Subject: Folding desktop laser engraver

Hello,

We supply tools to schools, makerspaces and small gift and sign shops. They share rooms, so they want a desktop laser engraver that one person can fold, carry away and put in a cupboard. We expect to sell 3,000 a year at a middle price, so cost matters, but the machine must feel solid.

It should mark an A3 sheet lying lengthwise (420 x 297 mm), or a board 350 mm square, in one setting and with one focus setting. Work may be up to 60 mm thick. We need 10 W of laser power at the work and 250 mm/s on both axes. Owners must be able to set the focus without loose tools, and to take the laser off by hand and fit another head of up to 0.6 kg.

Folded, with the laser taken off and laid beside it, the machine has to go into a case measuring 700 x 300 x 220 mm inside. It may weigh 6 kg at most. Folding must need no tools, and the machine must come back square when it is opened. In use it stands on an ordinary bench, not clamped down, in rooms of up to 40 °C where smoke and soot settle on everything.

It will run from the 24 V, 120 W adapter that we already buy, which has a 5.5 x 2.5 mm barrel plug. Computers connect by USB-C or by radio. One control on the front must cut both motion and laser without relying on software.

The maker is a light-metal shop with hand assembly benches. It can pay for small tools but not for large moulds, and its milling hours are scarce.

Please tell us what you propose, and where it is weak.

Regards

## Design

**What the sheet and the case demand**

The A3 sheet asks for 420 mm of beam travel sideways, and the square board for 350 mm the other way. The case is only 300 mm deep, so whatever carries the laser over the work has to fold away.

A bridge on two side rails is the stiffest layout. But with 420 mm between its sides and 350 mm of travel plus a carriage, its frame is deeper than the case and would have to be taken apart. I choose one rail at the back and one arm reaching forward. An arm that folds upwards would stand over 500 mm high in a 220 mm case, so it turns about a vertical axis and lies along the rail.

The rail is 570 mm long. The beam travels 426 mm between feet that stand 430 mm apart, and 403 mm along the arm. With the carriage at its left end, the folded machine measures 636 x 239 x 193 mm. The laser lies in front of the rail, between the feet.

**Standing up with the arm out**

I allow 0.9 kg for the arm and 0.9 kg for the head with a 0.6 kg tool. At full reach they bend the hinge with 9.81 x (0.9 x 0.253 + 0.9 x 0.475) = 6.4 N m.

The feet reach 185 mm ahead of the rail's middle. About their front pads, the overhanging masses make 3.3 N m. The other 2.9 kg, at about 163 mm, hold them down with 4.6 N m. That is a factor of 1.4. Longer feet would stand more firmly, but each added millimetre is added to the packed depth.

**A hinge that comes back square**

The arm's box turns on a 10 mm pin in two flanged bushes and rests on an acetal washer, 66 mm outside and 50 mm inside. Four disc springs in series press with 700 N. A ring of this size stays fully seated while the load acts within 13 mm of its middle, so it holds to 700 x 0.013 = 9.1 N m, against 6.4. The nut runs down to a shoulder on the pin, which sets the springs without measuring.

Friction alone wouldn't hold the arm against the X drive's peak force. An 8 mm stop pin therefore sets the open position, and a thumb screw with a 60° cone wedges the plate against it. The cone's seat is 0.4 mm off centre, so its flank always pushes towards the stop. The X motor's peak puts an estimated 13 N m on this joint, or 13 / 0.035 = 370 N on the cone. A second seat locks the arm when it is folded.

**Guides and belts**

Along the rail, two long blocks run on a 12 mm ball guide. The 6.4 N m over its 12 mm width is about 530 N, shared by blocks rated at 3.72 kN each. The arm's head hangs only about 50 mm beside its guide, so one block on a 9 mm guide is enough: 0.9 x 9.81 x 0.05 = 0.44 N m, or about 50 N over its width, against 1.86 kN.

Ball screws would be heavier and slower, so both axes use 6 mm toothed belts on 20-tooth pulleys, 40 mm a turn. At 250 mm/s the motors turn at 375 rpm. The X motor holds 0.36 N m, or 56 N at the belt. I count on 26 N, the belt's limit, against about 14 N needed at 2 m/s². The Y motor gives 20 N against about 5 N.

The X motor hangs under the rail inside the left end block and dips into a well in the foot, with 1.5 mm to spare. The Y motor lies across the box, near the hinge, where it adds little to the overhang.

**Soot**

A 0.3 mm stainless strip covers each slot and passes through the hollow carriage. It needs no folding length, as bellows would. The carriage's webs need a way past it, so a gap of 7 mm stays open at each side of the rail's strip, and 6 mm on the arm. The wipers on the guide blocks have to deal with what falls in.

**Ten watts from two diodes**

One 5.5 W diode is too weak. Two, run at 2.85 of their 3 A, give about 11 x 2.85 / 3 = 10.4 W. A polarising cube lays one beam on the other, and all the optics together may lose only 4%. Three small screws tilt the mirror that steers the second beam. A lens of 30 mm focal length focuses 12 mm below the shield.

The diodes take 2 x 4.5 V x 2.85 A = 26 W, and about 15 W of that stays as heat. A finned sink under a 40 mm fan is there to carry it away, and the air leaves downwards round the beam. How hot the diodes get in a 40 °C room must still be worked out against their limit. The beam is open, and even its reflections can blind. The machine needs a folding enclosure, and a switch in hardware that lets the laser run only while this is set up and shut; room in the case and a smoke outlet must be worked out.

**Setting the height by hand**

The module slides in a holder. One knob presses it back into a V, which centres it. A small gauge swings down from the shield, stands on the work and sets the focus. The module rises 75 mm from its place over a 3 mm sheet, which is enough for 78 mm work. The head's cable hangs about 70 mm above the table, and that is the practical limit.

**Sections for 3,000 machines**

Castings would need large tools, and milling from solid would use up the scarce hours. Most structural pieces are therefore extruded in aluminium 6063-T6, with their walls, bosses and many screw holes already in the section. Both end blocks share one die, and so do both rail caps. The feet are milled from flat bar to one shape for both sides. Moulds are kept to small pieces: the lid, its light guides, the belt jaws and the bumpers. Pins, screws and tubes are turned, and sheet pieces are stamped or laser-cut. Guides, motors, belts, bushes, springs and optics are bought.

**Wires that travel and fold**

The main board lies in the right end block, beside the button and the sockets. A link cable lies on the table with slack for the travel and for folding, and rises to a small board in the box. The head's cable runs under the arm to the middle of the travel, loops out and ends in a screwed M8 plug, so that heads can be changed. All three strain reliefs slide into open notches, and the cables go in with their plugs on.

**Building and mending**

Rail, box, arm and laser are built as four units. The right end is plugged up while it stands open, and then bolted under the rail. The arm is lowered into the box, turns about its front screw and is levelled by a set screw. Holes in both housings reach the belt jaws, so a belt is changed with its carriage in place.

**Check against the brief**

- A3 sheet and 350 mm board: met, with 426 x 403 mm.
- 60 mm work: met by the focus travel. The head's hanging cable clears it by only about 10 mm, which is to be tested.
- One focus setting: to be tested. I estimate 0.2 mm of sag each way, and the slotted arm is weak in twist.
- 10 W at the work: missed. With about 10.4 W from the diodes, it will probably fall short. It needs stronger diodes, chosen by the optics' measured loss, and a new sum for the heat in sink and converter.
- 250 mm/s: to be tested. The forces suffice on paper.
- 0.6 kg head, changed by hand: met. The hinge's 6.4 N m, against 9.1, include it. With a friction of 0.15 on both faces, the knob need only press with 0.6 x 9.81 / 0.3 = 20 N.
- Focus without loose tools: met, by the knob and the gauge on the shield.
- Case: open. The machine alone fits, with 636 x 239 x 193 mm, but the enclosure and the toes must go in too.
- 6 kg: open. I estimate 4.5 kg, perhaps 5 kg, without the enclosure and the toes, which leaves 1 to 1.5 kg for them. To be weighed.
- Folding without tools: met, if the laser is first taken off or fully raised, and the carriage run to the left. At the right end, with the laser out at the arm's tip, the swung arm could tip the machine. A catch must free the arm only at the left end, and keep the carriage there until the arm is open again. Its return to square is to be tested.
- Standing unclamped: missed. On estimated masses it stands, but about 4 N pressing down on the tip at full reach will tip it. Each foot needs a toe that swings out by hand to put the front pad level with the arm's tip, 535 mm ahead; weight and packing must be worked out.
- Soot: to be tested, because of the gaps beside the strips.
- 40 °C: missed. The laser driver's converter comes to an estimated 119 °C, against a limit of 125 °C. That is with the present diodes and in open air; stronger diodes and the enclosure will make it hotter, and 6 °C is too little to cover both. The converter needs better cooling; it and the diodes must be tested hot, inside the enclosure.
- USB-C and radio: met, with a port and an aerial on the right end block.
- Adapter: its plug fits, but the power is open. Diodes 26 W, fan 2.4 W, electronics 6.6 W and motion (26 + 20) x 0.25 = 11.5 W make 47 W, under the 96 W of the 4 A fuse. The losses and the stronger diodes' draw must be added.
- Front control: missed. Releasing the button cuts drives and laser in hardware, but the enclosure would shut it in with the machine. The button must move to the enclosure's front.
- Price: not costed. Parts, dies and labour must be priced for 3,000 a year before release.
- Milling hours: not counted. Those for the feet and the extrusions must be set against what the maker can spare.

The plugs on each board all differ in their number of poles, because alike ones, such as the head's and the diodes' on the laser driver, could be swapped with harm. The wiring must still be checked before first power-up. The rail's milled ends have a 0.5 mm chamfer on their outer edges, which would otherwise be sharp to the hands that carry it. The inner edges, at the caps, are broken by hand.

The enclosure with the stop button on its front, the swing-out toes, the catch, the stronger diodes and the converter's cooling aren't in the model that follows yet. It can't be released without them: the first three keep people from harm, and the last two are meant to bring your 10 W, even at 40 °C.

design.py (build123d, millimetres) builds the pieces and their assembly, and ends with product, the parts list, where each made piece names the folder of its shop programs. Its other words: bodies: what moves as one, the first standing still; joins: how the copies of a body hold; joints: a tree, each at 0 in the pose drawn; after: joints that move first; holds_by: the pair that keeps a setting, or hand, or load; stops: copies that meet at the end of a range; couples: gears, screws, belts and cables; followers: pushed along until they touch; cables: drawn only; order: each copy with the way it comes from, and how far; show: about six seconds of the product at work; comes_out: pulls right out; yearly: how many are made in a year; spec: the ratings, loads, sizes and flows of such a product; drives: what moves each axis; tools: tool points with their payload. Part 1 of 4:

FILE: design.py
"""Folding desktop laser engraver: a base rail on two feet, a cantilever arm and a 10 W diode head."""

import functools
import math
from typing import NamedTuple

from build123d import *


LEFT, RIGHT, FRONT, BACK, DOWN, UP = (-1, 0, 0), (1, 0, 0), (0, -1, 0), (0, 1, 0), (0, 0, -1), (0, 0, 1)
PITCH = {2: 0.4, 3: 0.5, 4: 0.7}  # metric coarse threads
CLEAR = {2: 2.4, 3: 3.4, 4: 4.5}  # clearance holes
SINK = {3: 6.8, 4: 9.0}  # countersinks for ISO 10642
EDGE, CORNER, DIE_R = 0.5, 1, 0.4  # bright chamfers; upright corners; least radius of an extrusion die

# Where the two carriages stand
X_AT, Y_AT = 17, -263
X_ENDS, Y_ENDS = (-184, 242), (-474.5, -71.5)  # the beam, 29 left of the fold's axis, covers 420 x 400 between the feet, with room to home
FOCUS_TRAVEL, FOLD = 75, 90  # fully raised, the module folds over the rail and the X carriage's table

# Feet and end blocks
PAD, PAD_Y = (40, 14, 1), (-175, 26)
FOOT_T, FOOT_TOE, TOE_R, RISER_Y = 8, -185, 3, (-161, -51)
BLOCK_W, BLOCK_H, BLOCK_WALL = 70, 35, 2.5
BOLT_AT, BOSS_FROM, BOLT_HEAD = 29, 24.5, (8, 4.2)  # the corner bolts and their bosses
MOTOR_WELL, MOTOR_WELL_DEEP, POCKET_R = 44, 6.5, 5.5  # room for the X motor
SOLE_X, SOLE_Y, SOLE_DEEP = (6, 31), (-166, -38), 5.5  # two pockets in each sole
BUTTON_Z, BUTTON_HOLE = 18, 16.2
JACK_Y, JACK_Z, JACK_HOLE = 15, 17, 12.2  # barrel socket 5.5 x 2.5
LINK_OUT_X, AERIAL_AT, AERIAL_HOLE = -8, (12, 24), 6.2
GROMMET_NECK, GROMMET_R, GROMMET_FLANGE, CABLE_D = 8, 3.2, (2, 1.8), 5  # each grommet slides into a notch in a wall's edge
PORTS, PORT_R = [(-12, 6.3, 13, 7), (7, 7, 12, 7)], 2.5  # USB-C and rotary unit: x, z, width, height

# Rail
RAIL_L, RAIL_W, RAIL_H, RAIL_WALL, RAIL_FLOOR, RAIL_SLOT = 570, 70, 35, 2.5, 6, 48
BLOCK_X = (RAIL_L - BLOCK_W) / 2
Z_FOOT = PAD[2]
Z_BLOCK = Z_FOOT + FOOT_T
Z_RAIL = Z_BLOCK + BLOCK_H
STRIP_W, STRIP_T, STRIP_PITCH, STRIP_SLOT = 34, 0.3, 18, 2
CLAMP_W, CLAMP_T, CLAMP_X = 11, 1.2, 276
STRIP_DOWN = CLAMP_T + STRIP_T  # the strip's underside below the housing's face
CAP_L, CAP_WALL, CAP_SHELF, CAP_SHELF_T, CAP_FOOT, CAP_FOOT_H, CAP_PLAY = 64.2, 3, 16, 5, 12, 7, 0.2
CABLE_HOLES, CABLE_HOLE, CLIP_X, CLIP_Y = [(-229, 28), (232, 28)], 7, (-180, -60, 60, 180), 28.2
CAP_SCREW_Y = -6  # keeps the belt's cap in place while the right block is off


class Guide(NamedTuple):
    """A miniature ball guide: rail, block and the block's four M3 holes."""
    length: float
    wide: float
    high: float
    waist: float
    pitch: float
    sink: float
    top: float
    gap: float
    block_w: float
    block_l: float
    steel_l: float
    holes: tuple
    deep: float

    def stations(self):
        count = round((self.length - 10) / self.pitch) + 1
        return [(k - (count - 1) / 2) * self.pitch for k in range(count)]


X_GUIDE = Guide(535, 12, 8, 10, 25, 4.5, 13, 3, 27, 45.4, 32.4, (20, 20), 3.5)  # MGN12H
Y_GUIDE = Guide(450, 9, 6.5, 7.4, 20, 3.5, 10, 2, 20, 28.9, 18.9, (10, 15), 3)  # MGN9C
X_BLOCKS_AT = -25  # the blocks and the belt's jaw stand under the head, left of the fold's axis
X_GUIDE_X, X_GUIDE_Y, X_SEAT, X_BLOCKS = sum(X_ENDS) / 2 + X_BLOCKS_AT, -17, 5, (X_BLOCKS_AT - 22.8, X_BLOCKS_AT + 22.8)
Y_GUIDE_Y, Y_GUIDE_Z, Y_SEAT = sum(Y_ENDS) / 2, 9, 4.5
BUMPER_D, BUMPER_H, BUMPER_BORE = 8, 2.5, 5  # stretched over the head of a screw in each end hole of a guide
STOP_SPACERS = {X_GUIDE: 5, Y_GUIDE: 3}  # lift these heads out of their counterbores

# Belt drives: GT2, 6 wide, on 20 teeth
TEETH, BELT_PITCH, BELT_W, BELT_BACK, BELT_LAND = 20, 2, 6, 0.376, 0.254
BELT_TOOTH = [(0.216, 0.706), (0.481, 0.471), (0.68, 0)]
PULLEY_R = TEETH * BELT_PITCH / (2 * math.pi)
PULLEY_MID, FLANGE_D = 11.5, 16  # the belt's middle from the hub's end
MOTOR_W, MOTOR_HOLES, MOTOR_PILOT, MOTOR_LEADS, X_MOTOR_L, Y_MOTOR_L = 42.3, 31, 22, 7, 38, 34  # NEMA 17
BRACKET_T, BRACKET_U, BRACKET_V = 2, 25.5, (0.5, 18.5)
X_MOTOR_X, X_BELT_Y, X_BELT_Z, X_CENTRES = -252, 10.5, 12.5, 512
Y_BELT_Z, Y_CENTRES = -9.5, 495
BELT_OUT = PULLEY_R + BELT_BACK  # the belt's back, from the loop's middle
JAW_L, JAW_H, JAW_WALL, JAW_FLOOR, JAW_BOSS, JAW_SCREWS, Y_JAW_AT = 28, 10.5, 2.4, 1.8, 3.5, (-8, 8), 4
JAW_WAY = 6.5  # two holes in each housing reach the parked carriage's jaw when a belt is changed
FENCE = 1.5  # low ribs on both carriages, against which jaw and block are set
FORK_NOSE, FORK_GAP, FORK_BACK, FORK_W, FORK_V, FORK_SLOT = 5, 10, 20, (-10, 8), (-8.7, 12.8), 9
DRAW_V, DRAW_W = -Y_BELT_Z, (-7, 2)  # the two draw screws, from the idler's middle
SWITCH_HOLES, SWITCH_T, LEVER_PIVOT, LEVER_L, LEVER_FREE = 6.5, 5.8, (-5.8, 5.4), 12.8, 16
SWITCH_PRESSED = 6.25  # the lever's tip at the bumper, 0.55 past its trip
SWITCH_SLOT, NUT_POCKET, SWITCH_FLOOR = (6, 2.6), (8, 4.1), 2.2  # a switch slides 1.7 each way, for a trip that scatters by 1.5
X_SWITCH_TURN = 25  # the X switch stands aslant, with its hinge end away from the pulley
X_LEVER_TIP = Vector(SWITCH_PRESSED, -LEVER_PIVOT[0] - LEVER_L).rotate(Axis.Z, X_SWITCH_TURN)
X_SWITCH = (X_ENDS[0] + X_BLOCKS[0] - X_GUIDE.block_l / 2 - X_LEVER_TIP.X, -3.75)

# X carriage and fold joint
SLED_FLOOR, SLED_FRONT, SLED_WEB, SLED_TABLE = 5, -31, (20, 23), (36, 44)
SLED_FLOOR_X, SLED_TABLE_X, SLED_RELIEF = (-62, 11.5), (-34, 34), 1  # at the right end the table runs on over the idler and the strip's screws
SLED_Z = X_SEAT + X_GUIDE.top
PIN_D, PIN_HEAD, PIN_THREAD, PIN_RELIEF = 10, (13, 2), (8, 12.5), (6.2, 2)
WASHER_D, WASHER_BORE, WASHER_T, WASHER_SUNK = 66, 50, 2, 1
PLATE_T, BUSH_D, BUSH_L, BUSH_FLANGE = 14, 12, 7, 18
STOP_R, STOP_PIN, STOP_GROOVE, STOP_DEEP, STOP_Z = 19, 8, 9, 7.5, 4.2  # for 50 N on the arm's tip
EAR_Y, EAR_L, EAR_TOP = (36, 44), 30, 11  # carries the lock screw, behind the plate
LOCK_D, LOCK_L, LOCK_HEAD, LOCK_GAP, LOCK_Z, LOCK_CONE = 8, 15, (20, 7), 3, 5, 60
LOCK_SEAT, LOCK_LEAD = 7, 0.4  # each seat lies a little off the cone, whose flank wedges the plate against the stop pin
DISCS, DISC_T, DISC_H, PIVOT_WASHER_T = 4, 0.9, 1.2, 2  # a disc spring is 1.45 high when free; the pin's journal then centres the top one too
Z_PLATE = Z_RAIL + SLED_TABLE[1] + WASHER_T - WASHER_SUNK

# Junction box
BOX_W, BOX_TOP, BOX_WALL, BOX_SIDE, LID_T = 70, 193, 2.5, 4, 2.5
Z_BOX = Z_PLATE + PLATE_T
BOX_H = BOX_TOP - LID_T - Z_BOX
BOX_PORTS, BOX_BOSS = [(-29.5, -29.5), (-29.5, 29.5), (-9.5, -28), (-9.5, 28)], 4
LINK_IN_X, HEAD_OUT_X = -9.5, 24
CHEVRON, CHEVRON_W, GUIDE_FLANGE = [(20, 24), (5.5, 0), (20, -24)], 4, (1, 1.5)
LUG_X, LUG, LUG_SCREW_Z, LID_RIB_X = (-21, 2), (5, 4.5, 7), 4, -17
BOARD_SEAT = 66.5  # the two middle bosses end here, and carry the junction board over the motor
LEVEL_PAD, LEVEL_Z = (10, 5), -28  # a set screw in the rear wall bears low on the arm's end and lifts its tip

# Arm
ARM_W, ARM_H, ARM_WALL, ARM_SLOT, ARM_TIP, ARM_ROOT, Z_ARM = 24, 60, 1.6, 46, -535, 29.5, 155
ARM_X = BOX_W / 2 - BOX_SIDE - ARM_W / 2
RIB_X, RIB_Z = 3.5, (3.5, 18)
ARM_PORT, ARM_BOSS = (-2.5, 25), 2.8
ARM_SCREW_Y, ARM_SCREW_Z = (-18, 0, 18), 12
TIP_T, TONGUE_L, TONGUE_X, TONGUE_H, TIP_CLAMP_Y, TIP_HEAD = 5, 12, -4, 44, -524, (6, 3.2)
ARM_END = ARM_TIP + TIP_T
STRIP_X = STRIP_DOWN - ARM_W / 2
STRIP_ROOT_Y, ANCHOR_H, ANCHOR_END, ANCHOR_SPACER = -39, 26, 4, 10  # the strip ends just outside the box
P_CLIP_Y, P_CLIP_REACH, P_CLIP_BAND = (-225, -110), 9, (8, 1.2)  # the head cable runs under the arm to the middle of the travel

# Y carriage and holder
HOLDER_W, HOLDER_Y, HOLDER_Z = 57, (-38, 34), (-34, 24)
HOLDER_PLAY, HOLDER_GAP, HOLDER_RELIEF = 0.5, 0.7, 3  # round the module: at its sides, its front and its back
VEE = 2.5  # the knob presses the module's bevelled rear corners into a V, which centres it
TABLE_T, TABLE_GAP, CAR_FLOOR, CAR_WEB, CAR_Y = 7, 0.5, 3.5, (19.5, 22), (-12, 27.2)
CAR_X = Y_SEAT - Y_GUIDE.top
TABLE_X = -ARM_W / 2 - TABLE_GAP
HOLDER_X = TABLE_X - TABLE_T - HOLDER_W / 2
HOLDER_H = HOLDER_Z[1] - HOLDER_Z[0]
HOLDER_SCREWS = [(y, z) for y in (-19, 19) for z in (8, HOLDER_H - 8)]
TABLE_SLOT = (2, 22, 2)
HOLDER_MARKS = [(-22, z) for z in (2.4, 5.6, 8.8)]
STRIKER = (24.5, 16.2)  # the pin that presses the home switch
Y_SWITCH = (Y_ENDS[1] + STRIKER[0] + 1.5 + SWITCH_PRESSED, STRIKER[1] - 5.5)
KNOB_D, KNOB_H, KNOB_EDGE, KNOB_GAP, STEM_D, STEM_L, STEM_RELIEF = 30, 10, 1.2, 1.5, 8, 10.6, (6.6, 1.5)
SHOE_D, SHOE_PEG = 6.5, (3.5, 3)

# Laser module
MODULE_W, MODULE_D, MODULE_H, Z_MODULE, SHIELD_H, GRILLE_T = 50, 55, 190, 15, 26.5, 1.5
SHELL_H = MODULE_H - SHIELD_H - GRILLE_T
SHELL_WALL, SHELL_PORT, SHELL_BOSS, SHIELD_FRONT = (1.5, 3), (21, 23.5), 2.8, 7.5
GROOVE = (7.5, 25, 1)
GAUGE_W, GAUGE_T, GAUGE_L, GAUGE_Z, GAUGE_SLOT, SCALLOP = 7, 5, 16, 4, 23, (14, 0.6)
GAUGE_GAP = 0.8  # on each side an O-ring of 1 is squeezed to this, and brakes the gauge
VENT_D, VENT_PITCH = 3, 4.6
SOCKET_HOLE, SOCKET_FLAT, SOCKET_FLANGE = 10.2, 4.7, (13, 2)  # M8 panel socket, IEC 61076-2-104, with a flat on its neck
SINK_Z, SINK_H, SPINE_W, SINK_W, SINK_FIN, SINK_PITCH = 50, 85, (16, 8), 44, 1.4, 6.4
SINK_SCREW_Z, FAN_HOLES, FAN_T, FAN_GAP, BOARD_GAP = (20, 65), 32, 10, 3, 15
BAFFLE_T, BAFFLE_PLAY, BAFFLE_HOLE, BAFFLE_NOTCH = 1, 0.3, 38, (9, 3)  # shuts the gap round the fan
PROBE, PROBE_AT = (3, 8), (-SINK_PITCH, 21)  # the thermistor lies in the spine, between the diodes
BEAM_Y, BARREL_D, BARREL_L, DIODE_FLANGE = (0, -14), 12, 18, (9, 1.5)
# A diode's light is polarised along the line of its two pins. The cube passes the first beam, polarised along y, and turns the second, polarised along x.
DIODE_TURN, KEY_SLOT = (90, 180), (2, 0.8)  # the press holds a barrel by its cross slot and a diode by the notches in its flange
OPTICS_W, OPTICS_Y, OPTICS_H, OPTICS_SCREW_Y, CUBE, WELL_DEEP = 20, (-24, 23.5), 18, (12.5, 20), 8, 8.5
OPTICS_DOWELS, DOWEL = [(-5.5, 7.5), (5.5, 7.5)], (2.5, 8)
# The mirror's seat rocks on a ball; three screws from below steer the second beam onto the first, and lock it there.
SEAT_W, SEAT_Y, SEAT_T, SEAT_PLAY, SEAT_SCREWS = 16, (-8, 6), 3, 0.5, [(-5.5, 3.5), (5.5, 3.5), (0, -6)]
SEAT_FLOOR, BALL_D, DIMPLE = 5.5, 3, 3.2
TUBE_D, TUBE_Z, TUBE_THREAD, LENS_D, LENS_Z, RING_D, RING_L, RING_HEAD = 18, 8, (12, 5.5), 12, 16.5, 14, 5.5, 4
COIN_SLOT = (2, 1.5)  # in the window ring
TUBE_L = SINK_Z - OPTICS_H - TUBE_Z

# Boards, with their JST PH headers: x, y, turn, poles. No two on a board have the same number of poles, so that plugs can't be swapped.
BOARD_T, MAIN_W, MAIN_NOTCH, MAIN_GAP = 1.6, 63, 24, 3
MAIN_HOLES = [(x, y) for x in (-27.3, 27.3) for y in (-18, 18)]
MAIN_PLUGS = {"supply": (28, -3, 90, 4), "button": (16, -28, 0, 3), "x motor": (-28, 4, 90, 5), "x home": (-28, -7, 90, 2), "link": (-8, 17.5, 0, 10)}
JUNCTION_X, JUNCTION_Y, JUNCTION_EAR = (-31, 5), 25.2, (9, 32)
JUNCTION_PLUGS = {"link": (-12, 13, 0, 10), "head": (-23, -17, 180, 4), "y motor": (-11, -17, 180, 5), "y home": (-4, -7, 90, 2)}
DRIVER_W = 40
DRIVER_PLUGS = {"head": (14.5, 0, 90, 5), "diodes": (-3, 16.7, 0, 4), "probe": (7, 16.7, 0, 3), "fan": (0, -16.7, 0, 2)}
HEADER_H, PLUG_H = 6, 8


# ---------------------------------------------------------------- holes and sections

class Bore(NamedTuple):
    """A hole from its mouth, along a direction. kind: drill, tap or ream; sink: a countersink's diameter; head: a counterbore's diameter and depth."""
    at: tuple
    along: tuple
    d: float
    depth: float
    kind: str = "drill"
    through: bool = True
    sink: float = 0
    head: tuple = None
    pitch: float = 0
    flat: bool = False

    @property
    def core(self):
        return self.d - (0.2 if self.kind == "ream" else self.pitch)

    @property
    def drilled(self):
        return self.depth + (0 if self.through else 1 if self.kind == "ream" else 1.6 * self.pitch)

    def seat(self, out=0):
        """Where a screw's head bears, `out` before the mouth."""
        return Plane(Vector(self.at) + Vector(self.along) * ((self.head[1] if self.head else 0) - out), z_dir=-Vector(self.along)).location


def tapped(at, along, m, depth, through=True, pitch=None, **more):
    return Bore(at, along, m, depth, "tap", through, pitch=pitch or PITCH[m], **more)


def cut_holes(holes):
    below = (Align.CENTER, Align.CENTER, Align.MAX)
    alike = {}
    for hole in holes:
        alike.setdefault(hole._replace(at=None, along=None), []).append(Plane(hole.at, z_dir=-Vector(hole.along)).location)
    for hole, mouths in alike.items():
        with Locations(*mouths):
            Cylinder(hole.d / 2, hole.depth, align=below, mode=Mode.SUBTRACT)
            if hole.drilled > hole.depth:
                Cylinder(hole.core / 2, hole.drilled, align=below, mode=Mode.SUBTRACT)
            if hole.head:
                Cylinder(hole.head[0] / 2, hole.head[1], align=below, mode=Mode.SUBTRACT)
            if hole.sink:
                Cone(0, hole.sink / 2, hole.sink / 2, align=below, mode=Mode.SUBTRACT)


def outline(corners, radius=0):
    """A flat shape through corners (u, v) or (u, v, radius)."""
    with BuildSketch() as flat:
        area = sum(a[0] * b[1] - a[1] * b[0] for a, b in zip(corners, corners[1:] + corners[:1]))
        Polygon(*[c[:2] for c in (corners if area > 0 else corners[::-1])], align=None)
        for r in sorted({(*c, radius)[2] for c in corners} - {0}):
            spots = [c[:2] for c in corners if (*c, radius)[2] == r]
            fillet([v for v in flat.vertices() if any(math.dist((v.X, v.Y), s) < 1e-4 for s in spots)], r)
    return flat.sketch


def oblong(u0, u1, v0, v1, r=0):
    return [(u0, v0, r), (u1, v0, r), (u1, v1, r), (u0, v1, r)]


def mirrored(half):
    """The corners of one half, and the same mirrored in u."""
    return half + [(-u, *rest) for u, *rest in half[::-1]]


def quartered(quarter):
    """The corners of one quarter, mirrored in v and in u."""
    return mirrored([(u, -v, *rest) for u, v, *rest in quarter[::-1]] + quarter)


def grid(us, vs):
    return [(u, v) for u in us for v in vs]


def both(size):
    return (-size / 2, size / 2)


def cut_box(xs, ys, zs):
    with Locations((sum(xs) / 2, sum(ys) / 2, sum(zs) / 2)):
        Box(abs(xs[1] - xs[0]), abs(ys[1] - ys[0]), abs(zs[1] - zs[0]), mode=Mode.SUBTRACT)


def break_ends(part, axis, ends=(0, -1), size=EDGE):
    """Chamfers the outer edge of a section's ends."""
    for end in ends:
        chamfer(part.faces().sort_by(axis)[end].outer_wire().edges(), size)


def turned(profile):
    """Half of a round piece's section, (radius, z), ready to revolve."""
    return Plane.XZ * outline(profile)


def screw_port(u, v, slit):
    """An open M3 port of an extrusion: the tap's core, and its slit towards `slit` degrees."""
    with BuildSketch() as port:
        with Locations(Location((u, v, 0), (0, 0, slit))):
            Circle(1.25)
            Rectangle(4.5, 1.3, align=(Align.MIN, Align.CENTER))
    return port.sketch


def slots(centres, size):
    with BuildSketch() as flat:
        with Locations(*centres):
            SlotOverall(*size)
    return flat.sketch


def cut_switch_slots(face, centres, wall):
    """Slots through a wall from its outer face, and pockets that keep the nuts from turning."""
    extrude(face * slots(centres, SWITCH_SLOT), wall, mode=Mode.SUBTRACT)
    extrude(face * slots(centres, NUT_POCKET), wall - math.copysign(SWITCH_FLOOR, wall), mode=Mode.SUBTRACT)


def grommet_notch(x, edge):
    return oblong(x - GROMMET_NECK / 2, x + GROMMET_NECK / 2, edge - GROMMET_NECK, edge + GROMMET_NECK, GROMMET_R)


# ---------------------------------------------------------------- feet, blocks and rail

FOOT_OUTLINE = mirrored([(BLOCK_W / 2, FOOT_TOE, TOE_R), (BLOCK_W / 2, BLOCK_W / 2, CORNER)])
BOLTS = [Bore((x, y, 0), UP, CLEAR[4], FOOT_T, head=BOLT_HEAD) for x, y in grid(both(2 * BOLT_AT), both(2 * BOLT_AT))]
RISER_HOLES = [tapped((0, y, FOOT_T), DOWN, 4, FOOT_T, sink=4.8) for y in RISER_Y]
MAIN_BOARD_TAPS = [tapped((x, y, FOOT_T), DOWN, 3, FOOT_T) for x, y in MAIN_HOLES]
MOTOR_WELL_OUTLINE = oblong(*[X_MOTOR_X + BLOCK_X + s for s in both(MOTOR_WELL)], *[X_BELT_Y + s for s in both(MOTOR_WELL)], POCKET_R)
SOLE_OUTLINES = [oblong(*xs, *SOLE_Y, POCKET_R) for xs in (SOLE_X, (-SOLE_X[1], -SOLE_X[0]))]
FOOT_HOLES = BOLTS + RISER_HOLES + MAIN_BOARD_TAPS


def make_foot():
    """One piece for both sides: the motor stands in the left one's well, the board on the right one's tapped holes."""
    with BuildPart() as foot:
        extrude(outline(FOOT_OUTLINE), FOOT_T)
        break_ends(foot, Axis.Z)
        extrude(Plane.XY.offset(FOOT_T) * outline(MOTOR_WELL_OUTLINE), -MOTOR_WELL_DEEP, mode=Mode.SUBTRACT)
        for pocket in SOLE_OUTLINES:
            extrude(outline(pocket), SOLE_DEEP, mode=Mode.SUBTRACT)
        cut_holes(FOOT_HOLES)
    return foot.part


PAD_OUTLINE = oblong(*both(PAD[0]), *both(PAD[1]), 3)


def make_pad():
    with BuildPart() as pad:
        extrude(outline(PAD_OUTLINE), PAD[2])
    return pad.part


BLOCK_OUTLINE = oblong(*both(BLOCK_W), *both(BLOCK_W), CORNER)
RIGHT_BLOCK_HOLES = [
    Bore((0, -BLOCK_W / 2, BUTTON_Z), BACK, BUTTON_HOLE, BLOCK_WALL),
    Bore((BLOCK_W / 2, JACK_Y, JACK_Z), LEFT, JACK_HOLE, BLOCK_WALL),
    Bore((AERIAL_AT[0], BLOCK_W / 2, AERIAL_AT[1]), FRONT, AERIAL_HOLE, BLOCK_WALL)]
PORT_OUTLINES = [oblong(x - w / 2, x + w / 2, z - h / 2, z + h / 2, PORT_R) for x, z, w, h in PORTS] + [grommet_notch(LINK_OUT_X, BLOCK_H)]


def block_section():
    inner = BLOCK_W / 2 - BLOCK_WALL
    with BuildSketch() as section:
        add(outline(BLOCK_OUTLINE))
        add(outline(quartered([(inner, BOSS_FROM, 1), (BOSS_FROM, BOSS_FROM, 4), (BOSS_FROM, inner, 1)])), mode=Mode.SUBTRACT)
        with GridLocations(2 * BOLT_AT, 2 * BOLT_AT, 2, 2):
            Circle(CLEAR[4] / 2, mode=Mode.SUBTRACT)
    return section.sketch


def make_left_block():
    with BuildPart() as block:
        extrude(block_section(), BLOCK_H)
    return block.part


def make_right_block():
    with BuildPart() as block:
        extrude(block_section(), BLOCK_H)
        cut_holes(RIGHT_BLOCK_HOLES)
        for port in PORT_OUTLINES:
            extrude(Plane.XZ.offset(-BLOCK_W / 2) * outline(port), BLOCK_WALL, mode=Mode.SUBTRACT)
    return block.part


X_SEAT_OUTLINE = oblong(*[X_GUIDE_X + s for s in both(X_GUIDE.length + 11)], X_GUIDE_Y - X_GUIDE.wide / 2 - 0.5, X_GUIDE_Y + X_GUIDE.wide / 2, 5.5)
CHANNEL_Y, CHANNEL_Z = (X_BELT_Y + FORK_V[0] - 0.3, X_BELT_Y + FORK_V[1] + 0.3), X_BELT_Z - FORK_W[1]  # under the belt; the idler's fork slides in it
X_GUIDE_TAPS = [tapped((X_GUIDE_X + x, X_GUIDE_Y, X_SEAT), DOWN, 3, X_SEAT) for x in X_GUIDE.stations()]
X_SWITCH_SLOTS = [tuple(Vector(X_SWITCH) + Vector(0, y).rotate(Axis.Z, X_SWITCH_TURN))[:2] for y in both(SWITCH_HOLES)]
X_BRACKET_TAPS = [tapped((X_MOTOR_X + u, X_BELT_Y - v, 0), UP, 3, RAIL_FLOOR) for u, v in grid(both(2 * BRACKET_U), BRACKET_V)]
RAIL_POCKETS = [  # for the pulley, the motor's pilot and screw heads, the leads and the jaw's screws
    Bore((X_MOTOR_X, X_BELT_Y, 0), UP, FLANGE_D + 2, RAIL_FLOOR),
    Bore((X_MOTOR_X, X_BELT_Y, 0), UP, MOTOR_PILOT + 1, 1, through=False, flat=True),
    *[Bore((X_MOTOR_X + x, X_BELT_Y + y, 0), UP, 6.5, 2.5, through=False, flat=True) for x, y in grid(both(MOTOR_HOLES), both(MOTOR_HOLES))],
    *[Bore((x, y, 0), UP, CABLE_HOLE, RAIL_FLOOR) for x, y in CABLE_HOLES],
    *[Bore((X_AT + X_BLOCKS_AT + x, X_BELT_Y, 0), UP, JAW_WAY, CHANNEL_Z) for x in JAW_SCREWS]]
CAP_SCREW = Bore((BLOCK_X + BOLT_AT, CAP_SCREW_Y, 0), UP, CLEAR[3], RAIL_FLOOR)
RAIL_HOLES = X_GUIDE_TAPS + X_BRACKET_TAPS + [
    CAP_SCREW,
    *[tapped((x, y, 0), UP, 4, RAIL_FLOOR) for x, y in grid(both(2 * (BLOCK_X - BOLT_AT)), both(2 * BOLT_AT))],
    *[Bore((x, y, 0), UP, CLEAR[4], RAIL_FLOOR) for x, y in grid(both(2 * (BLOCK_X + BOLT_AT)), both(2 * BOLT_AT))]]


def rail_section():
    out, inner, lip = RAIL_W / 2, RAIL_W / 2 - RAIL_WALL, RAIL_H - RAIL_WALL
    half = [(out, 0), (out, RAIL_H, CORNER), (RAIL_SLOT / 2, RAIL_H), (RAIL_SLOT / 2, lip), (inner, lip), (inner, RAIL_FLOOR)]
    channel = [(CHANNEL_Y[1], RAIL_FLOOR), (CHANNEL_Y[1], CHANNEL_Z), (CHANNEL_Y[0], CHANNEL_Z), (CHANNEL_Y[0], RAIL_FLOOR)]
    return outline(half + channel + mirrored(half)[len(half):], DIE_R)


def make_rail_housing():
    with BuildPart() as rail:
        extrude(Plane.YZ * rail_section(), RAIL_L / 2, both=True)
        for face, wide in ((Plane.XY, RAIL_W), (Plane((0, 0, RAIL_H / 2), x_dir=RIGHT, z_dir=FRONT), RAIL_H)):  # chamfers on the ends' outer edges
            far, side = RAIL_L / 2 + 1, wide / 2 + 1
            for u, v in grid((-1, 1), (-1, 1)):
                wedge = outline([(u * (far - EDGE - 2), v * side), (u * far, v * (side - EDGE - 2)), (u * far, v * side)])
                extrude(face * wedge, RAIL_W, both=True, mode=Mode.SUBTRACT)
        extrude(Plane.XY.offset(X_SEAT) * outline(X_SEAT_OUTLINE), RAIL_FLOOR - X_SEAT, mode=Mode.SUBTRACT)
        cut_switch_slots(Plane.XY, X_SWITCH_SLOTS, RAIL_FLOOR)
        cut_holes(RAIL_POCKETS + RAIL_HOLES)
    return rail.part


# A rail cap has its outer face at x = 0 and its heights from the rail's underside.
CAP_STEP = RAIL_H - RAIL_WALL - CAP_PLAY
LEFT_NOTCH, RIGHT_NOTCH = [oblong(-CAP_FOOT - 5, -CAP_WALL, y, BOSS_FROM, 3.2) for y in (-BOSS_FROM, CAP_SCREW_Y + 5)]
CAP_HOLES = [
    *[tapped((CLAMP_X - RAIL_L / 2, y, RAIL_H - STRIP_DOWN), DOWN, 3, CAP_SHELF_T) for y in both(STRIP_PITCH)],
    *[tapped((BOLT_AT - BLOCK_W / 2, y, RAIL_FLOOR), UP, 4, CAP_FOOT_H) for y in both(2 * BOLT_AT)]]
X_DRAW_HOLES = [Bore((0, X_BELT_Y + DRAW_V, X_BELT_Z - w), LEFT, CLEAR[3], CAP_WALL, sink=SINK[3]) for w in DRAW_W]
RIGHT_CAP_HOLES = X_DRAW_HOLES + [tapped((BOLT_AT - BLOCK_W / 2, CAP_SCREW_Y, RAIL_FLOOR), UP, 3, CAP_FOOT_H)]


def rail_cap_section():
    shelf, foot = RAIL_H - STRIP_DOWN, RAIL_FLOOR + CAP_FOOT_H
    return outline([(0, RAIL_FLOOR), (0, RAIL_H), (-CAP_WALL, RAIL_H), (-CAP_WALL, shelf), (-CAP_SHELF, shelf), (-CAP_SHELF, shelf - CAP_SHELF_T),
                    (-CAP_WALL, shelf - CAP_SHELF_T), (-CAP_WALL, foot), (-CAP_FOOT, foot), (-CAP_FOOT, RAIL_FLOOR)], DIE_R)


def rail_cap(notch, holes):
    with BuildPart() as cap:
        extrude(Plane.XZ * rail_cap_section(), CAP_L / 2, both=True)
        for side in (-1, 1):  # steps that pass under the rail's lips
            cut_box((-CAP_SHELF, 0), (side * (RAIL_SLOT / 2 - CAP_PLAY), side * CAP_L), (CAP_STEP, RAIL_H))
        extrude(Plane.XY.offset(RAIL_FLOOR) * outline(notch), CAP_FOOT_H + 1, mode=Mode.SUBTRACT)
        cut_holes(holes)
    return cap.part


def make_left_cap():
    return rail_cap(LEFT_NOTCH, CAP_HOLES)


def make_right_cap():
    return rail_cap(RIGHT_NOTCH, CAP_HOLES + RIGHT_CAP_HOLES)


RAIL_STRIP_SPAN, ARM_STRIP_SPAN = 2 * CLAMP_X, STRIP_ROOT_Y - TIP_CLAMP_Y


def strip_outline(span):
    return oblong(*both(span + CLAMP_W - 1), *both(STRIP_W), 1)


def cover_strip(span):
    """Round holes at one end; slots at the other let it be pulled tight."""
    with BuildPart() as strip:
        with BuildSketch():
            add(outline(strip_outline(span)))
            with Locations(*grid([-span / 2], both(STRIP_PITCH))):
                Circle(CLEAR[3] / 2, mode=Mode.SUBTRACT)
            with Locations(*grid([span / 2], both(STRIP_PITCH))):
                SlotCenterToCenter(STRIP_SLOT, CLEAR[3], mode=Mode.SUBTRACT)
        extrude(amount=STRIP_T)
    return strip.part


def make_rail_strip():
    return cover_strip(RAIL_STRIP_SPAN)


def make_arm_strip():
    return cover_strip(ARM_STRIP_SPAN)


CLAMP_OUTLINE = oblong(*both(CLAMP_W), *both(STRIP_W), 1)
CLAMP_HOLES = [Bore((0, y, CLAMP_T), DOWN, CLEAR[3], CLAMP_T) for y in both(STRIP_PITCH)]


def make_strip_clamp():
    with BuildPart() as clamp:
        extrude(outline(CLAMP_OUTLINE), CLAMP_T)
        cut_holes(CLAMP_HOLES)
    return clamp.part


# ---------------------------------------------------------------- pieces that both drives share

BRACKET_OUTLINE = mirrored([(21.5, -21.5, 2), (21.5, -4.5, 1.5), (29.5, -4.5, 2), (29.5, 23, 2)])
MOTOR_SCREWS = [Bore((x, y, BRACKET_T), DOWN, CLEAR[3], BRACKET_T) for x, y in grid(both(MOTOR_HOLES), both(MOTOR_HOLES))]
BRACKET_SCREWS = [Bore((u, v, 0), UP, CLEAR[3], BRACKET_T) for u, v in grid(both(2 * BRACKET_U), BRACKET_V)]
BRACKET_HOLES = MOTOR_SCREWS + BRACKET_SCREWS + [Bore((0, 0, 0), UP, MOTOR_PILOT + 0.2, BRACKET_T)]


def make_motor_bracket():
    with BuildPart() as bracket:
        extrude(outline(BRACKET_OUTLINE), BRACKET_T)
        cut_holes(BRACKET_HOLES)
    return bracket.part


# The fork has the idler's middle at its origin; the belt leaves along +x.
FORK_HOLES = [
    Bore((0, 0, FORK_W[0]), UP, 2.98, FORK_W[1] - FORK_W[0], "ream", sink=3.6),
    *[tapped((-FORK_BACK, DRAW_V, w), RIGHT, 3, 8, False, flat=True) for w in DRAW_W]]


def fork_section():
    low, high = FORK_W
    return outline([(-FORK_BACK, low, 1), (FORK_NOSE, low, 1), (FORK_NOSE, -FORK_SLOT / 2), (-FORK_GAP, -FORK_SLOT / 2), (-FORK_GAP, FORK_SLOT / 2),
                    (FORK_NOSE, FORK_SLOT / 2), (FORK_NOSE, high, 1), (-FORK_BACK, high, 1)], DIE_R)


def make_idler_fork():
    with BuildPart() as fork:
        extrude(Plane.XZ.offset(-FORK_V[0]) * fork_section(), FORK_V[1] - FORK_V[0], dir=BACK)
        cut_holes(FORK_HOLES)
    return fork.part


JAW_HOLES = [Bore((x, 0, 0), UP, 3.2, JAW_H) for x in JAW_SCREWS]  # moulded on pins with draft


def jaw_blank():
    """A bar along the belt with two bosses, widest at the carriage."""
    near, far = PULLEY_R - BELT_LAND - JAW_WALL - 0.6, BELT_OUT + JAW_WALL
    inner, outer = JAW_SCREWS[1] - JAW_BOSS, JAW_SCREWS[1] + JAW_BOSS
    half = [(inner, near, 0.6), (inner, -JAW_BOSS, 3.4), (outer, -JAW_BOSS, 3.4), (outer, near, 0.6), (JAW_L / 2, near, 0.8), (JAW_L / 2, far, 0.8)]
    with BuildPart() as blank:
        extrude(Plane.XY.offset(JAW_H) * outline(mirrored(half)), -JAW_H, taper=1)
    return blank.part


def jaw_slot(draft):
    """The belt's own shape, wider by draft on each side."""
    land, count = PULLEY_R - BELT_LAND - draft, JAW_L // BELT_PITCH - 1
    tooth = [(-0.72 - draft, 0), (-0.45 - draft, 0.75), (0.45 + draft, 0.75), (0.72 + draft, 0)]
    teeth = [((k - (count - 1) / 2) * BELT_PITCH + u, land - deep) for k in range(count) for u, deep in tooth]
    return outline([(-JAW_L, land), *teeth, (JAW_L, land), (JAW_L, BELT_OUT + draft), (-JAW_L, BELT_OUT + draft)])


def make_belt_jaw():
    """Both ends of the belt are pressed sideways into its slot, which the carriage then closes."""
    with BuildPart() as jaw:
        add(jaw_blank())
        loft([Plane.XY.offset(JAW_FLOOR) * jaw_slot(0), Plane.XY.offset(JAW_H) * jaw_slot(0.09)], ruled=True, mode=Mode.SUBTRACT)
        with BuildSketch():
            with Locations(*grid(JAW_SCREWS, [0])):
                Circle(JAW_HOLES[0].d / 2)
        extrude(amount=JAW_H, taper=-0.6, mode=Mode.SUBTRACT)
    return jaw.part


def make_bumper():
    with BuildPart() as bumper:
        revolve(turned([(BUMPER_BORE / 2, 0), (BUMPER_D / 2, 0), (BUMPER_D / 2, BUMPER_H, 0.4), (BUMPER_BORE / 2, BUMPER_H)]), Axis.Z)
    return bumper.part


# ---------------------------------------------------------------- X carriage and fold joint

X_BLOCK_HOLES = [(x + u, X_GUIDE_Y + v) for x in X_BLOCKS for u, v in grid(*map(both, X_GUIDE.holes))]
SLED_SCREWS = [Bore((x, y, SLED_Z + SLED_FLOOR), DOWN, CLEAR[3], SLED_FLOOR) for x, y in X_BLOCK_HOLES]
TABLE_THICK = SLED_TABLE[1] - SLED_TABLE[0]
SLED_TOP_HOLES = [
    *[Bore((x, y, SLED_TABLE[1]), DOWN, 6, TABLE_THICK) for x, y in X_BLOCK_HOLES if x > SLED_TABLE_X[0]],
    Bore((0, 0, SLED_TABLE[1]), DOWN, PIN_D, TABLE_THICK, "ream", sink=PIN_D + 0.6),
    Bore((-STOP_R, 0, SLED_TABLE[1]), DOWN, STOP_PIN - 0.02, TABLE_THICK, "ream", sink=STOP_PIN + 0.6)]
PIN_HEAD_WAY = Bore((0, 0, SLED_Z), UP, PIN_HEAD[0] + 0.5, SLED_TABLE[0] + PIN_HEAD[1] - SLED_Z, through=False, flat=True)
SLED_JAW_TAPS = [tapped((X_BLOCKS_AT + x, X_BELT_Y, SLED_Z), UP, 3, SLED_FLOOR) for x in JAW_SCREWS]
EAR_Z = Z_PLATE - Z_RAIL + EAR_TOP
LOCK_TAP = tapped((0, EAR_Y[1], Z_PLATE - Z_RAIL + LOCK_Z), FRONT, LOCK_D, EAR_Y[1] - EAR_Y[0], pitch=1)


def x_carriage_section(stock=0):
    """The strip runs through its hollow. stock: left on the table and on the blocks' seat."""
    (inner, outer), (under, top), floor = SLED_WEB, SLED_TABLE, SLED_Z + SLED_FLOOR
    seat = [(SLED_FRONT, SLED_Z - stock, 0), (-2, SLED_Z - stock, 0), (-1, SLED_Z, 0)] if stock else [(SLED_FRONT, SLED_Z, 0)]
    fence = [(inner, SLED_Z), (inner, SLED_Z - FENCE), (outer, SLED_Z - FENCE)]
    ear = [(EAR_Y[1], under), (EAR_Y[1], EAR_Z, CORNER), (EAR_Y[0], EAR_Z, CORNER), (EAR_Y[0], top)]
    table = [(BOX_W / 2, top, 0), (BOX_W / 2 - 1, top + stock, 0)] if stock else []
    with BuildSketch() as section:
        add(outline([*seat, *fence, (outer, under), *ear, *table, (-BOX_W / 2, top + stock, 0), (-BOX_W / 2, under), (-outer, under), (-outer, floor), (SLED_FRONT, floor)], DIE_R))
        add(outline(oblong(-inner, inner, floor, under, 1)), mode=Mode.SUBTRACT)
    return section.sketch


def make_x_carriage():
    across = both(2 * BOX_W)
    with BuildPart() as carriage:
        extrude(Plane.YZ.offset(SLED_FLOOR_X[0]) * x_carriage_section(), SLED_TABLE_X[1] - SLED_FLOOR_X[0], dir=RIGHT)
        cut_box((SLED_FLOOR_X[0], SLED_TABLE_X[0]), across, (RAIL_H - 1, EAR_Z))
        cut_box((SLED_FLOOR_X[1], SLED_TABLE_X[1]), across, (0, SLED_TABLE[0] + SLED_RELIEF))
        for ends in zip(SLED_TABLE_X, both(EAR_L)):
            cut_box(ends, across, (SLED_TABLE[1], EAR_Z))
        cut_holes(SLED_SCREWS + SLED_TOP_HOLES + SLED_JAW_TAPS + [PIN_HEAD_WAY, LOCK_TAP])
    return carriage.part


PIN_SEAT = TABLE_THICK - PIN_HEAD[1]  # pressed into the table, 0.03 tight; the bushes are sold 0.04 over the journal's size
PIN_SHOULDER = PIN_SEAT + WASHER_T - WASHER_SUNK + PLATE_T + 1 + PIVOT_WASHER_T + DISCS * DISC_H  # the nut is run down to it, which sets the springs
PIN_TIP = PIN_SHOULDER + PIN_THREAD[1]
PIN_PROFILE = [(0, -PIN_HEAD[1]), (PIN_HEAD[0] / 2 - 0.3, -PIN_HEAD[1]), (PIN_HEAD[0] / 2, 0.3 - PIN_HEAD[1]), (PIN_HEAD[0] / 2, 0), (PIN_D / 2 + 0.015, 0), (PIN_D / 2 + 0.015, PIN_SEAT - 0.3),
               (PIN_D / 2, PIN_SEAT), (PIN_D / 2, PIN_SHOULDER), (PIN_RELIEF[0] / 2, PIN_SHOULDER), (PIN_RELIEF[0] / 2, PIN_SHOULDER + PIN_RELIEF[1]), (PIN_THREAD[0] / 2, PIN_SHOULDER + PIN_RELIEF[1]),
               (PIN_THREAD[0] / 2, PIN_TIP - 0.9), (PIN_THREAD[0] / 2 - 0.9, PIN_TIP), (0, PIN_TIP)]


def make_pivot_pin():
    with BuildPart() as pin:
        revolve(turned(PIN_PROFILE), Axis.Z)
    return pin.part


# The lock screw's head bears on nothing: its underside lies on z = 0, the stem and its cone below.
LOCK_SLOPE = math.tan(math.radians(LOCK_CONE / 2))
LOCK_TIP = LOCK_SEAT / 2 - LOCK_LEAD - (LOCK_L - (EAR_Y[1] + LOCK_GAP - BOX_W / 2)) * LOCK_SLOPE
LOCK_NECK = (LOCK_D / 2 - LOCK_TIP) / LOCK_SLOPE - LOCK_L
LOCK_PROFILE = [(0, -LOCK_L), (LOCK_TIP, -LOCK_L), (LOCK_D / 2, LOCK_NECK), (LOCK_D / 2, -STEM_RELIEF[1]), (STEM_RELIEF[0] / 2, -STEM_RELIEF[1]), (STEM_RELIEF[0] / 2, 0),
                (LOCK_HEAD[0] / 2 - EDGE, 0), (LOCK_HEAD[0] / 2, EDGE), (LOCK_HEAD[0] / 2, LOCK_HEAD[1] - EDGE), (LOCK_HEAD[0] / 2 - EDGE, LOCK_HEAD[1]), (0, LOCK_HEAD[1])]


def make_lock_screw():
    """Its rim is knurled."""
    with BuildPart() as lock:
        revolve(turned(LOCK_PROFILE), Axis.Z)
    return lock.part


def make_thrust_washer():
    with BuildPart() as washer:
        with BuildSketch():
            Circle(WASHER_D / 2)
            Circle(WASHER_BORE / 2, mode=Mode.SUBTRACT)
        extrude(amount=WASHER_T)
    return washer.part


BOX_OUTLINE = oblong(*both(BOX_W), *both(BOX_W), CORNER)
WASHER_GROOVE = (WASHER_BORE / 2 - 0.3, WASHER_D / 2 + 0.3)
GROOVE_ANGLES = (180 - FOLD + math.degrees(math.asin((STOP_GROOVE - STOP_PIN) / 2 / STOP_R)), 186)
BOX_SCREWS = [Bore((x, y, 0), UP, CLEAR[4], PLATE_T, head=(8, 5.5)) for x, y in BOX_PORTS]
PLATE_HOLES = BOX_SCREWS + [
    Bore((0, 0, 0), UP, BUSH_D, PLATE_T, "ream", head=(BUSH_FLANGE + 0.5, 1.2)),
    tapped((-STOP_R, -BOX_W / 2, STOP_Z), BACK, 4, BOX_W / 2 - 1.5, head=(CLEAR[4], 17))]
LOCK_SEATS = [Bore((-LOCK_LEAD, BOX_W / 2, LOCK_Z), FRONT, 2.5, 7, through=False), Bore((BOX_W / 2, -LOCK_LEAD, LOCK_Z), LEFT, 2.5, 7, through=False)]  # open, and folded
SWEPT_H = EAR_TOP + 1  # up to here the corner between the two seats is round, and passes the ear


def make_pivot_plate():
    with BuildPart() as plate:
        extrude(outline(BOX_OUTLINE), PLATE_T)
        with BuildSketch():  # the thrust washer's seat
            Circle(WASHER_GROOVE[1])
            Circle(WASHER_GROOVE[0], mode=Mode.SUBTRACT)
        extrude(amount=WASHER_SUNK, mode=Mode.SUBTRACT)
        with BuildSketch():  # the stop pin's way
            with BuildLine(mode=Mode.PRIVATE):
                way = CenterArc((0, 0), STOP_R, GROOVE_ANGLES[0], GROOVE_ANGLES[1] - GROOVE_ANGLES[0])
            SlotArc(way, STOP_GROOVE)
        extrude(amount=STOP_DEEP, mode=Mode.SUBTRACT)
        with BuildSketch():
            Rectangle(BOX_W / 2, BOX_W / 2, align=(Align.MIN, Align.MIN))
            Circle(BOX_W / 2, mode=Mode.SUBTRACT)
        extrude(amount=SWEPT_H, mode=Mode.SUBTRACT)
        cut_holes(PLATE_HOLES + LOCK_SEATS)
        with Locations(*[seat.seat() for seat in LOCK_SEATS]):
            Cone(0, LOCK_SEAT / 2, LOCK_SEAT / 2 / LOCK_SLOPE, align=(Align.CENTER, Align.CENTER, Align.MAX), mode=Mode.SUBTRACT)
    return plate.part


# ---------------------------------------------------------------- junction box

BOX_INNER = BOX_W / 2 - BOX_WALL
ARM_WINDOW = oblong(ARM_X - ARM_W / 2 - 0.2, ARM_X + ARM_W / 2, Z_ARM - ARM_H / 2 - Z_BOX - 1.2, BOX_H + 5, 2)
# The arm turns about its front screw, which is countersunk, until it is level; then the other two clamp it.
ARM_PIVOT = Bore((BOX_W / 2, ARM_SCREW_Y[0], Z_ARM + ARM_SCREW_Z - Z_BOX), LEFT, CLEAR[4], BOX_SIDE, sink=SINK[4])
ARM_SCREWS = [ARM_PIVOT._replace(at=(BOX_W / 2, y, ARM_PIVOT.at[2]), sink=0, head=(8.5, 1.5)) for y in ARM_SCREW_Y[1:]]
LEVEL_TAP = tapped((ARM_X + ARM_PORT[0], BOX_W / 2, Z_ARM + LEVEL_Z - Z_BOX), FRONT, 4, LEVEL_PAD[1])
LID_SCREWS = [Bore((x, BOX_W / 2, BOX_H - LUG_SCREW_Z), FRONT, 2.4, BOX_WALL) for x in LUG_X]
HEAD_OUT_Z = Z_ARM - ARM_H / 2 - Z_BOX
LINK_NOTCH, HEAD_NOTCH = grommet_notch(LINK_IN_X, BOX_H), grommet_notch(HEAD_OUT_X, HEAD_OUT_Z)  # the lid shuts one, the arm the other
JUNCTION_HOLES = BOX_PORTS[2:]
BOSS_CUTS = [oblong(x - 11, x + 11, *sorted(math.copysign(s, y) for s in (BOX_INNER - 12, BOX_INNER)), 5.5) for x, y in JUNCTION_HOLES]
PLATE_TAPS = [tapped((x, y, 0), UP, 4, 9, False) for x, y in BOX_PORTS]
JUNCTION_TAPS = [tapped((x, y, BOARD_SEAT), DOWN, 4, 8, False) for x, y in JUNCTION_HOLES]
BOX_HOLES = [ARM_PIVOT, LEVEL_TAP] + ARM_SCREWS + LID_SCREWS + PLATE_TAPS + JUNCTION_TAPS


def box_section():
    (corner, far), (middle, near) = BOX_PORTS[1], BOX_PORTS[3]
    half = [(BOX_W / 2 - BOX_SIDE, BOX_INNER, DIE_R), (middle + BOX_BOSS, BOX_INNER, 1), (middle + BOX_BOSS, near - BOX_BOSS, 3.5), (middle - BOX_BOSS, near - BOX_BOSS, 3.5), (middle - BOX_BOSS, BOX_INNER, 1),
            (corner + BOX_BOSS, BOX_INNER, 1), (corner + BOX_BOSS, far - BOX_BOSS, 3.5), (-BOX_INNER, far - BOX_BOSS, 1)]
    (left, right), face = [LEVEL_TAP.at[0] + s for s in both(LEVEL_PAD[0])], BOX_W / 2 - LEVEL_PAD[1]
    pad = [(right, BOX_INNER, 1), (right, face, 1), (left, face, 1), (left, BOX_INNER, 1)]
    with BuildSketch() as section:
        add(outline(BOX_OUTLINE))
        add(outline(half[:1] + pad + half[1:] + [(u, -v, r) for u, v, r in half[::-1]]), mode=Mode.SUBTRACT)
        with Locations(*BOX_PORTS):
            Circle((4 - PITCH[4]) / 2, mode=Mode.SUBTRACT)
    return section.sketch


def make_box_shell():
    with BuildPart() as shell:
        extrude(box_section(), BOX_H)
        for cut in BOSS_CUTS:
            extrude(Plane.XY.offset(BOARD_SEAT) * outline(cut), BOX_H - BOARD_SEAT, mode=Mode.SUBTRACT)
        for opening in (ARM_WINDOW, HEAD_NOTCH):
            extrude(Plane.XZ.offset(BOX_W / 2) * outline(opening), -BOX_WALL - 1, mode=Mode.SUBTRACT)
        extrude(Plane.XZ.offset(-BOX_W / 2) * outline(LINK_NOTCH), BOX_WALL, mode=Mode.SUBTRACT)
        cut_holes(BOX_HOLES)
    return shell.part

def chevron(width):
    with BuildSketch() as sign:
        for tip in (CHEVRON[0], CHEVRON[2]):
            SlotCenterPoint(((tip[0] + CHEVRON[1][0]) / 2, tip[1] / 2), tip, width)
    return sign.sketch


LID_HOLES = [Bore((x, BOX_INNER - 0.2, -LUG_SCREW_Z), FRONT, 1.7, LUG[1]) for x in LUG_X]


def make_box_lid(drilled=True):
    """Its underside lies on z = 0."""
    with BuildPart() as lid:
        extrude(outline(BOX_OUTLINE), LID_T, taper=1)
        break_ends(lid, Axis.Z, [-1])
        with BuildSketch():  # the tab that closes the wall above the arm
            with Locations((ARM_X, BOX_WALL / 2 - BOX_W / 2)):
                Rectangle(ARM_W - 0.4, BOX_WALL)
        extrude(amount=-(BOX_TOP - LID_T - Z_ARM - ARM_H / 2 - 0.2), taper=1)
        with BuildSketch():  # lugs for two screws through the rear wall
            with Locations(*[(x, BOX_INNER - 0.2 - LUG[1] / 2) for x in LUG_X]):
                Rectangle(*LUG[:2])
        extrude(amount=-LUG[2], taper=0.6)
        with BuildSketch():  # ribs that locate it inside the walls
            with Locations((1 - BOX_INNER, 0), (BOX_W / 2 - BOX_SIDE - 1, 0)):
                Rectangle(1.6, 44)
            with Locations((LID_RIB_X, 1 - BOX_INNER)):
                Rectangle(12, 1.6)
        extrude(amount=-2, taper=1)
        for turn in (0, 180):
            extrude(Rot(0, 0, turn) * chevron(CHEVRON_W + 0.1), LID_T, mode=Mode.SUBTRACT)
        cut_holes(LID_HOLES if drilled else [])
    return lid.part


def make_light_guide():
    with BuildPart() as guide:
        extrude(chevron(CHEVRON_W), LID_T)
        extrude(chevron(CHEVRON_W + 2 * GUIDE_FLANGE[0]), -GUIDE_FLANGE[1])
    return guide.part


# ---------------------------------------------------------------- arm

Y_SEAT_OUTLINE = oblong(*[Y_GUIDE_Y + s for s in both(Y_GUIDE.length + 6.5)], RIB_Z[0] - 3.2, Y_GUIDE_Z + Y_GUIDE.wide / 2, 3.2)
LIP_NOTCH = oblong(*both(MOTOR_HOLES + 9), Y_BELT_Z - MOTOR_HOLES / 2 - 3.3, -ARM_SLOT / 2 + 4, 3.2)  # room for the motor's lower screws
LIP_NOTCH_DEEP = 2.5
RIB_T = ARM_W / 2 - RIB_X
Y_GUIDE_TAPS = [tapped((Y_SEAT, Y_GUIDE_Y + y, Y_GUIDE_Z), RIGHT, 3, 5.8, False, flat=True) for y in Y_GUIDE.stations()]
Y_SWITCH_SLOTS = [(Y_SWITCH[0], Y_SWITCH[1] + z) for z in both(SWITCH_HOLES)]
ARM_PORTS = [(ARM_PORT[0], z) for z in both(2 * ARM_PORT[1])]
ARM_END_TAPS = [tapped((x, ARM_END, z), BACK, 3, 9.5, False) for x, z in ARM_PORTS]
P_CLIP_TAPS = [tapped((ARM_PORT[0], y, -ARM_H / 2), UP, 3, ARM_H / 2 - ARM_PORT[1] + ARM_BOSS) for y in P_CLIP_Y]
SHAFT_WAY = Bore((ARM_W / 2, 0, Y_BELT_Z), LEFT, 8, ARM_WALL)  # a motor's shaft may be 1 longer than drawn
Y_JAW_WAYS = [Bore((ARM_W / 2, Y_AT + Y_JAW_AT + y, Y_BELT_Z), LEFT, JAW_WAY, ARM_WALL) for y in JAW_SCREWS]
ARM_HOLES = Y_GUIDE_TAPS + [
    *[tapped((RIB_X, y, Y_BELT_Z + BRACKET_V[1]), RIGHT, 3, RIB_T) for y in both(2 * BRACKET_U)],
    *[tapped((RIB_X, y, ARM_SCREW_Z), RIGHT, 4, RIB_T) for y in ARM_SCREW_Y]]


def arm_section():
    w, h, port = ARM_W / 2, ARM_H / 2, ARM_PORT[0]
    wall, boss = h - ARM_WALL, ARM_PORT[1] - ARM_BOSS
    half = [(w, h, CORNER), (-w, h, CORNER), (-w, ARM_SLOT / 2), (ARM_WALL - w, ARM_SLOT / 2), (ARM_WALL - w, wall), (port - ARM_BOSS, wall), (port - ARM_BOSS, boss, 1.5),
            (port + ARM_BOSS, boss, 1.5), (port + ARM_BOSS, wall), (w - ARM_WALL, wall)]
    rib = [(w - ARM_WALL, RIB_Z[1]), (RIB_X, RIB_Z[1]), (RIB_X, RIB_Z[0]), (w - ARM_WALL, RIB_Z[0])]
    with BuildSketch() as section:
        add(outline(half + rib + [(u, -v, *r) for u, v, *r in half[::-1]], DIE_R))
        for x, z in ARM_PORTS:
            add(screw_port(x, z, -math.copysign(90, z)), mode=Mode.SUBTRACT)
    return section.sketch


def make_arm_housing():
    with BuildPart() as arm:
        extrude(Plane.XZ.offset(-ARM_END) * arm_section(), ARM_ROOT - ARM_END, dir=BACK)
        extrude(Plane.YZ.offset(RIB_X) * outline(Y_SEAT_OUTLINE), Y_SEAT - RIB_X, mode=Mode.SUBTRACT)
        extrude(Plane.YZ.offset(-ARM_W / 2) * outline(LIP_NOTCH), LIP_NOTCH_DEEP, mode=Mode.SUBTRACT)
        cut_switch_slots(Plane.YZ.offset(ARM_W / 2), Y_SWITCH_SLOTS, -RIB_T)
        cut_holes([*ARM_HOLES, *ARM_END_TAPS, *P_CLIP_TAPS, SHAFT_WAY, *Y_JAW_WAYS])
    return arm.part


# The strip's anchor has y = 0 at the motor bracket's front screws, which hold it; its nose reaches out of the box.
ANCHOR_BACK, ANCHOR_NOSE = RIB_X - ANCHOR_SPACER, STRIP_ROOT_Y + BRACKET_U
ANCHOR_HOLES = [
    tapped((-ARM_W / 2, 0, Y_BELT_Z + BRACKET_V[0]), RIGHT, 3, ANCHOR_BACK + ARM_W / 2),
    Bore((-ARM_W / 2, 0, Y_BELT_Z + BRACKET_V[1]), RIGHT, CLEAR[3], ANCHOR_BACK + ARM_W / 2),
    *[tapped((STRIP_X, ANCHOR_NOSE, z), RIGHT, 3, ANCHOR_BACK - STRIP_X) for z in both(STRIP_PITCH)]]


def anchor_section():
    tip = ANCHOR_NOSE - ANCHOR_END
    return outline([(-ARM_W / 2, ANCHOR_END), (-ARM_W / 2, -ANCHOR_END), (STRIP_X, -ANCHOR_END), (STRIP_X, tip), (ANCHOR_BACK, tip), (ANCHOR_BACK, ANCHOR_END)], DIE_R)


def make_strip_anchor():
    with BuildPart() as anchor:
        extrude(anchor_section(), ANCHOR_H / 2, both=True)
        cut_holes(ANCHOR_HOLES)
    return anchor.part


# The arm cap has its inner face at y = 0.
TIP_OUTLINE = oblong(*both(ARM_W), *both(ARM_H), CORNER)
TIP_SCREWS = [Bore((x, -TIP_T, z), BACK, CLEAR[3], TIP_T, head=TIP_HEAD) for x, z in ARM_PORTS]
Y_DRAW_HOLES = [Bore((w, -TIP_T, 0), BACK, CLEAR[3], TIP_T + (TONGUE_L if w < TONGUE_X else 0), head=TIP_HEAD) for w in DRAW_W]
TONGUE_TAPS = [tapped((STRIP_X, TIP_CLAMP_Y - ARM_END, z), RIGHT, 3, TONGUE_X - STRIP_X) for z in both(STRIP_PITCH)]


TONGUE_OUTLINE = [(TONGUE_X, 0, 0), (TONGUE_X, TONGUE_L, DIE_R), (STRIP_X, TONGUE_L, DIE_R), (STRIP_X, 0, 0)]  # carries the strip's end


def make_arm_cap():
    with BuildPart() as cap:
        extrude(Plane.XZ * outline(TIP_OUTLINE), TIP_T)
        break_ends(cap, Axis.Y, [0])
        extrude(outline(TONGUE_OUTLINE), TONGUE_H / 2, both=True)
        cut_holes(TIP_SCREWS + Y_DRAW_HOLES + TONGUE_TAPS)
    return cap.part


# ---------------------------------------------------------------- Y carriage, holder and knob

Y_BLOCK_HOLES = [(u, Y_GUIDE_Z + v) for u, v in grid(*map(both, Y_GUIDE.holes))]
CAR_SCREWS = [Bore((CAR_X - CAR_FLOOR, y, z), RIGHT, CLEAR[3], CAR_FLOOR) for y, z in Y_BLOCK_HOLES]
TABLE_TAPS = [tapped((TABLE_X - TABLE_T, y, HOLDER_Z[0] + z), RIGHT, 3, TABLE_T) for y, z in HOLDER_SCREWS]
KEY_WAYS = [Bore((TABLE_X - TABLE_T, y, z), RIGHT, 5.8, TABLE_T) for y, z in Y_BLOCK_HOLES]
CAR_HOLES = CAR_SCREWS + [
    *[tapped((CAR_X, Y_JAW_AT + y, Y_BELT_Z), LEFT, 3, CAR_FLOOR) for y in JAW_SCREWS],
    Bore((CAR_X, *STRIKER), LEFT, 2.98, CAR_FLOOR, "ream")]
TABLE_SLOT_OUTLINE = oblong(*[TABLE_X - TABLE_T / 2 + s for s in both(TABLE_SLOT[0])], *[sum(HOLDER_Z) / 2 + s for s in both(TABLE_SLOT[1])], 0.9)
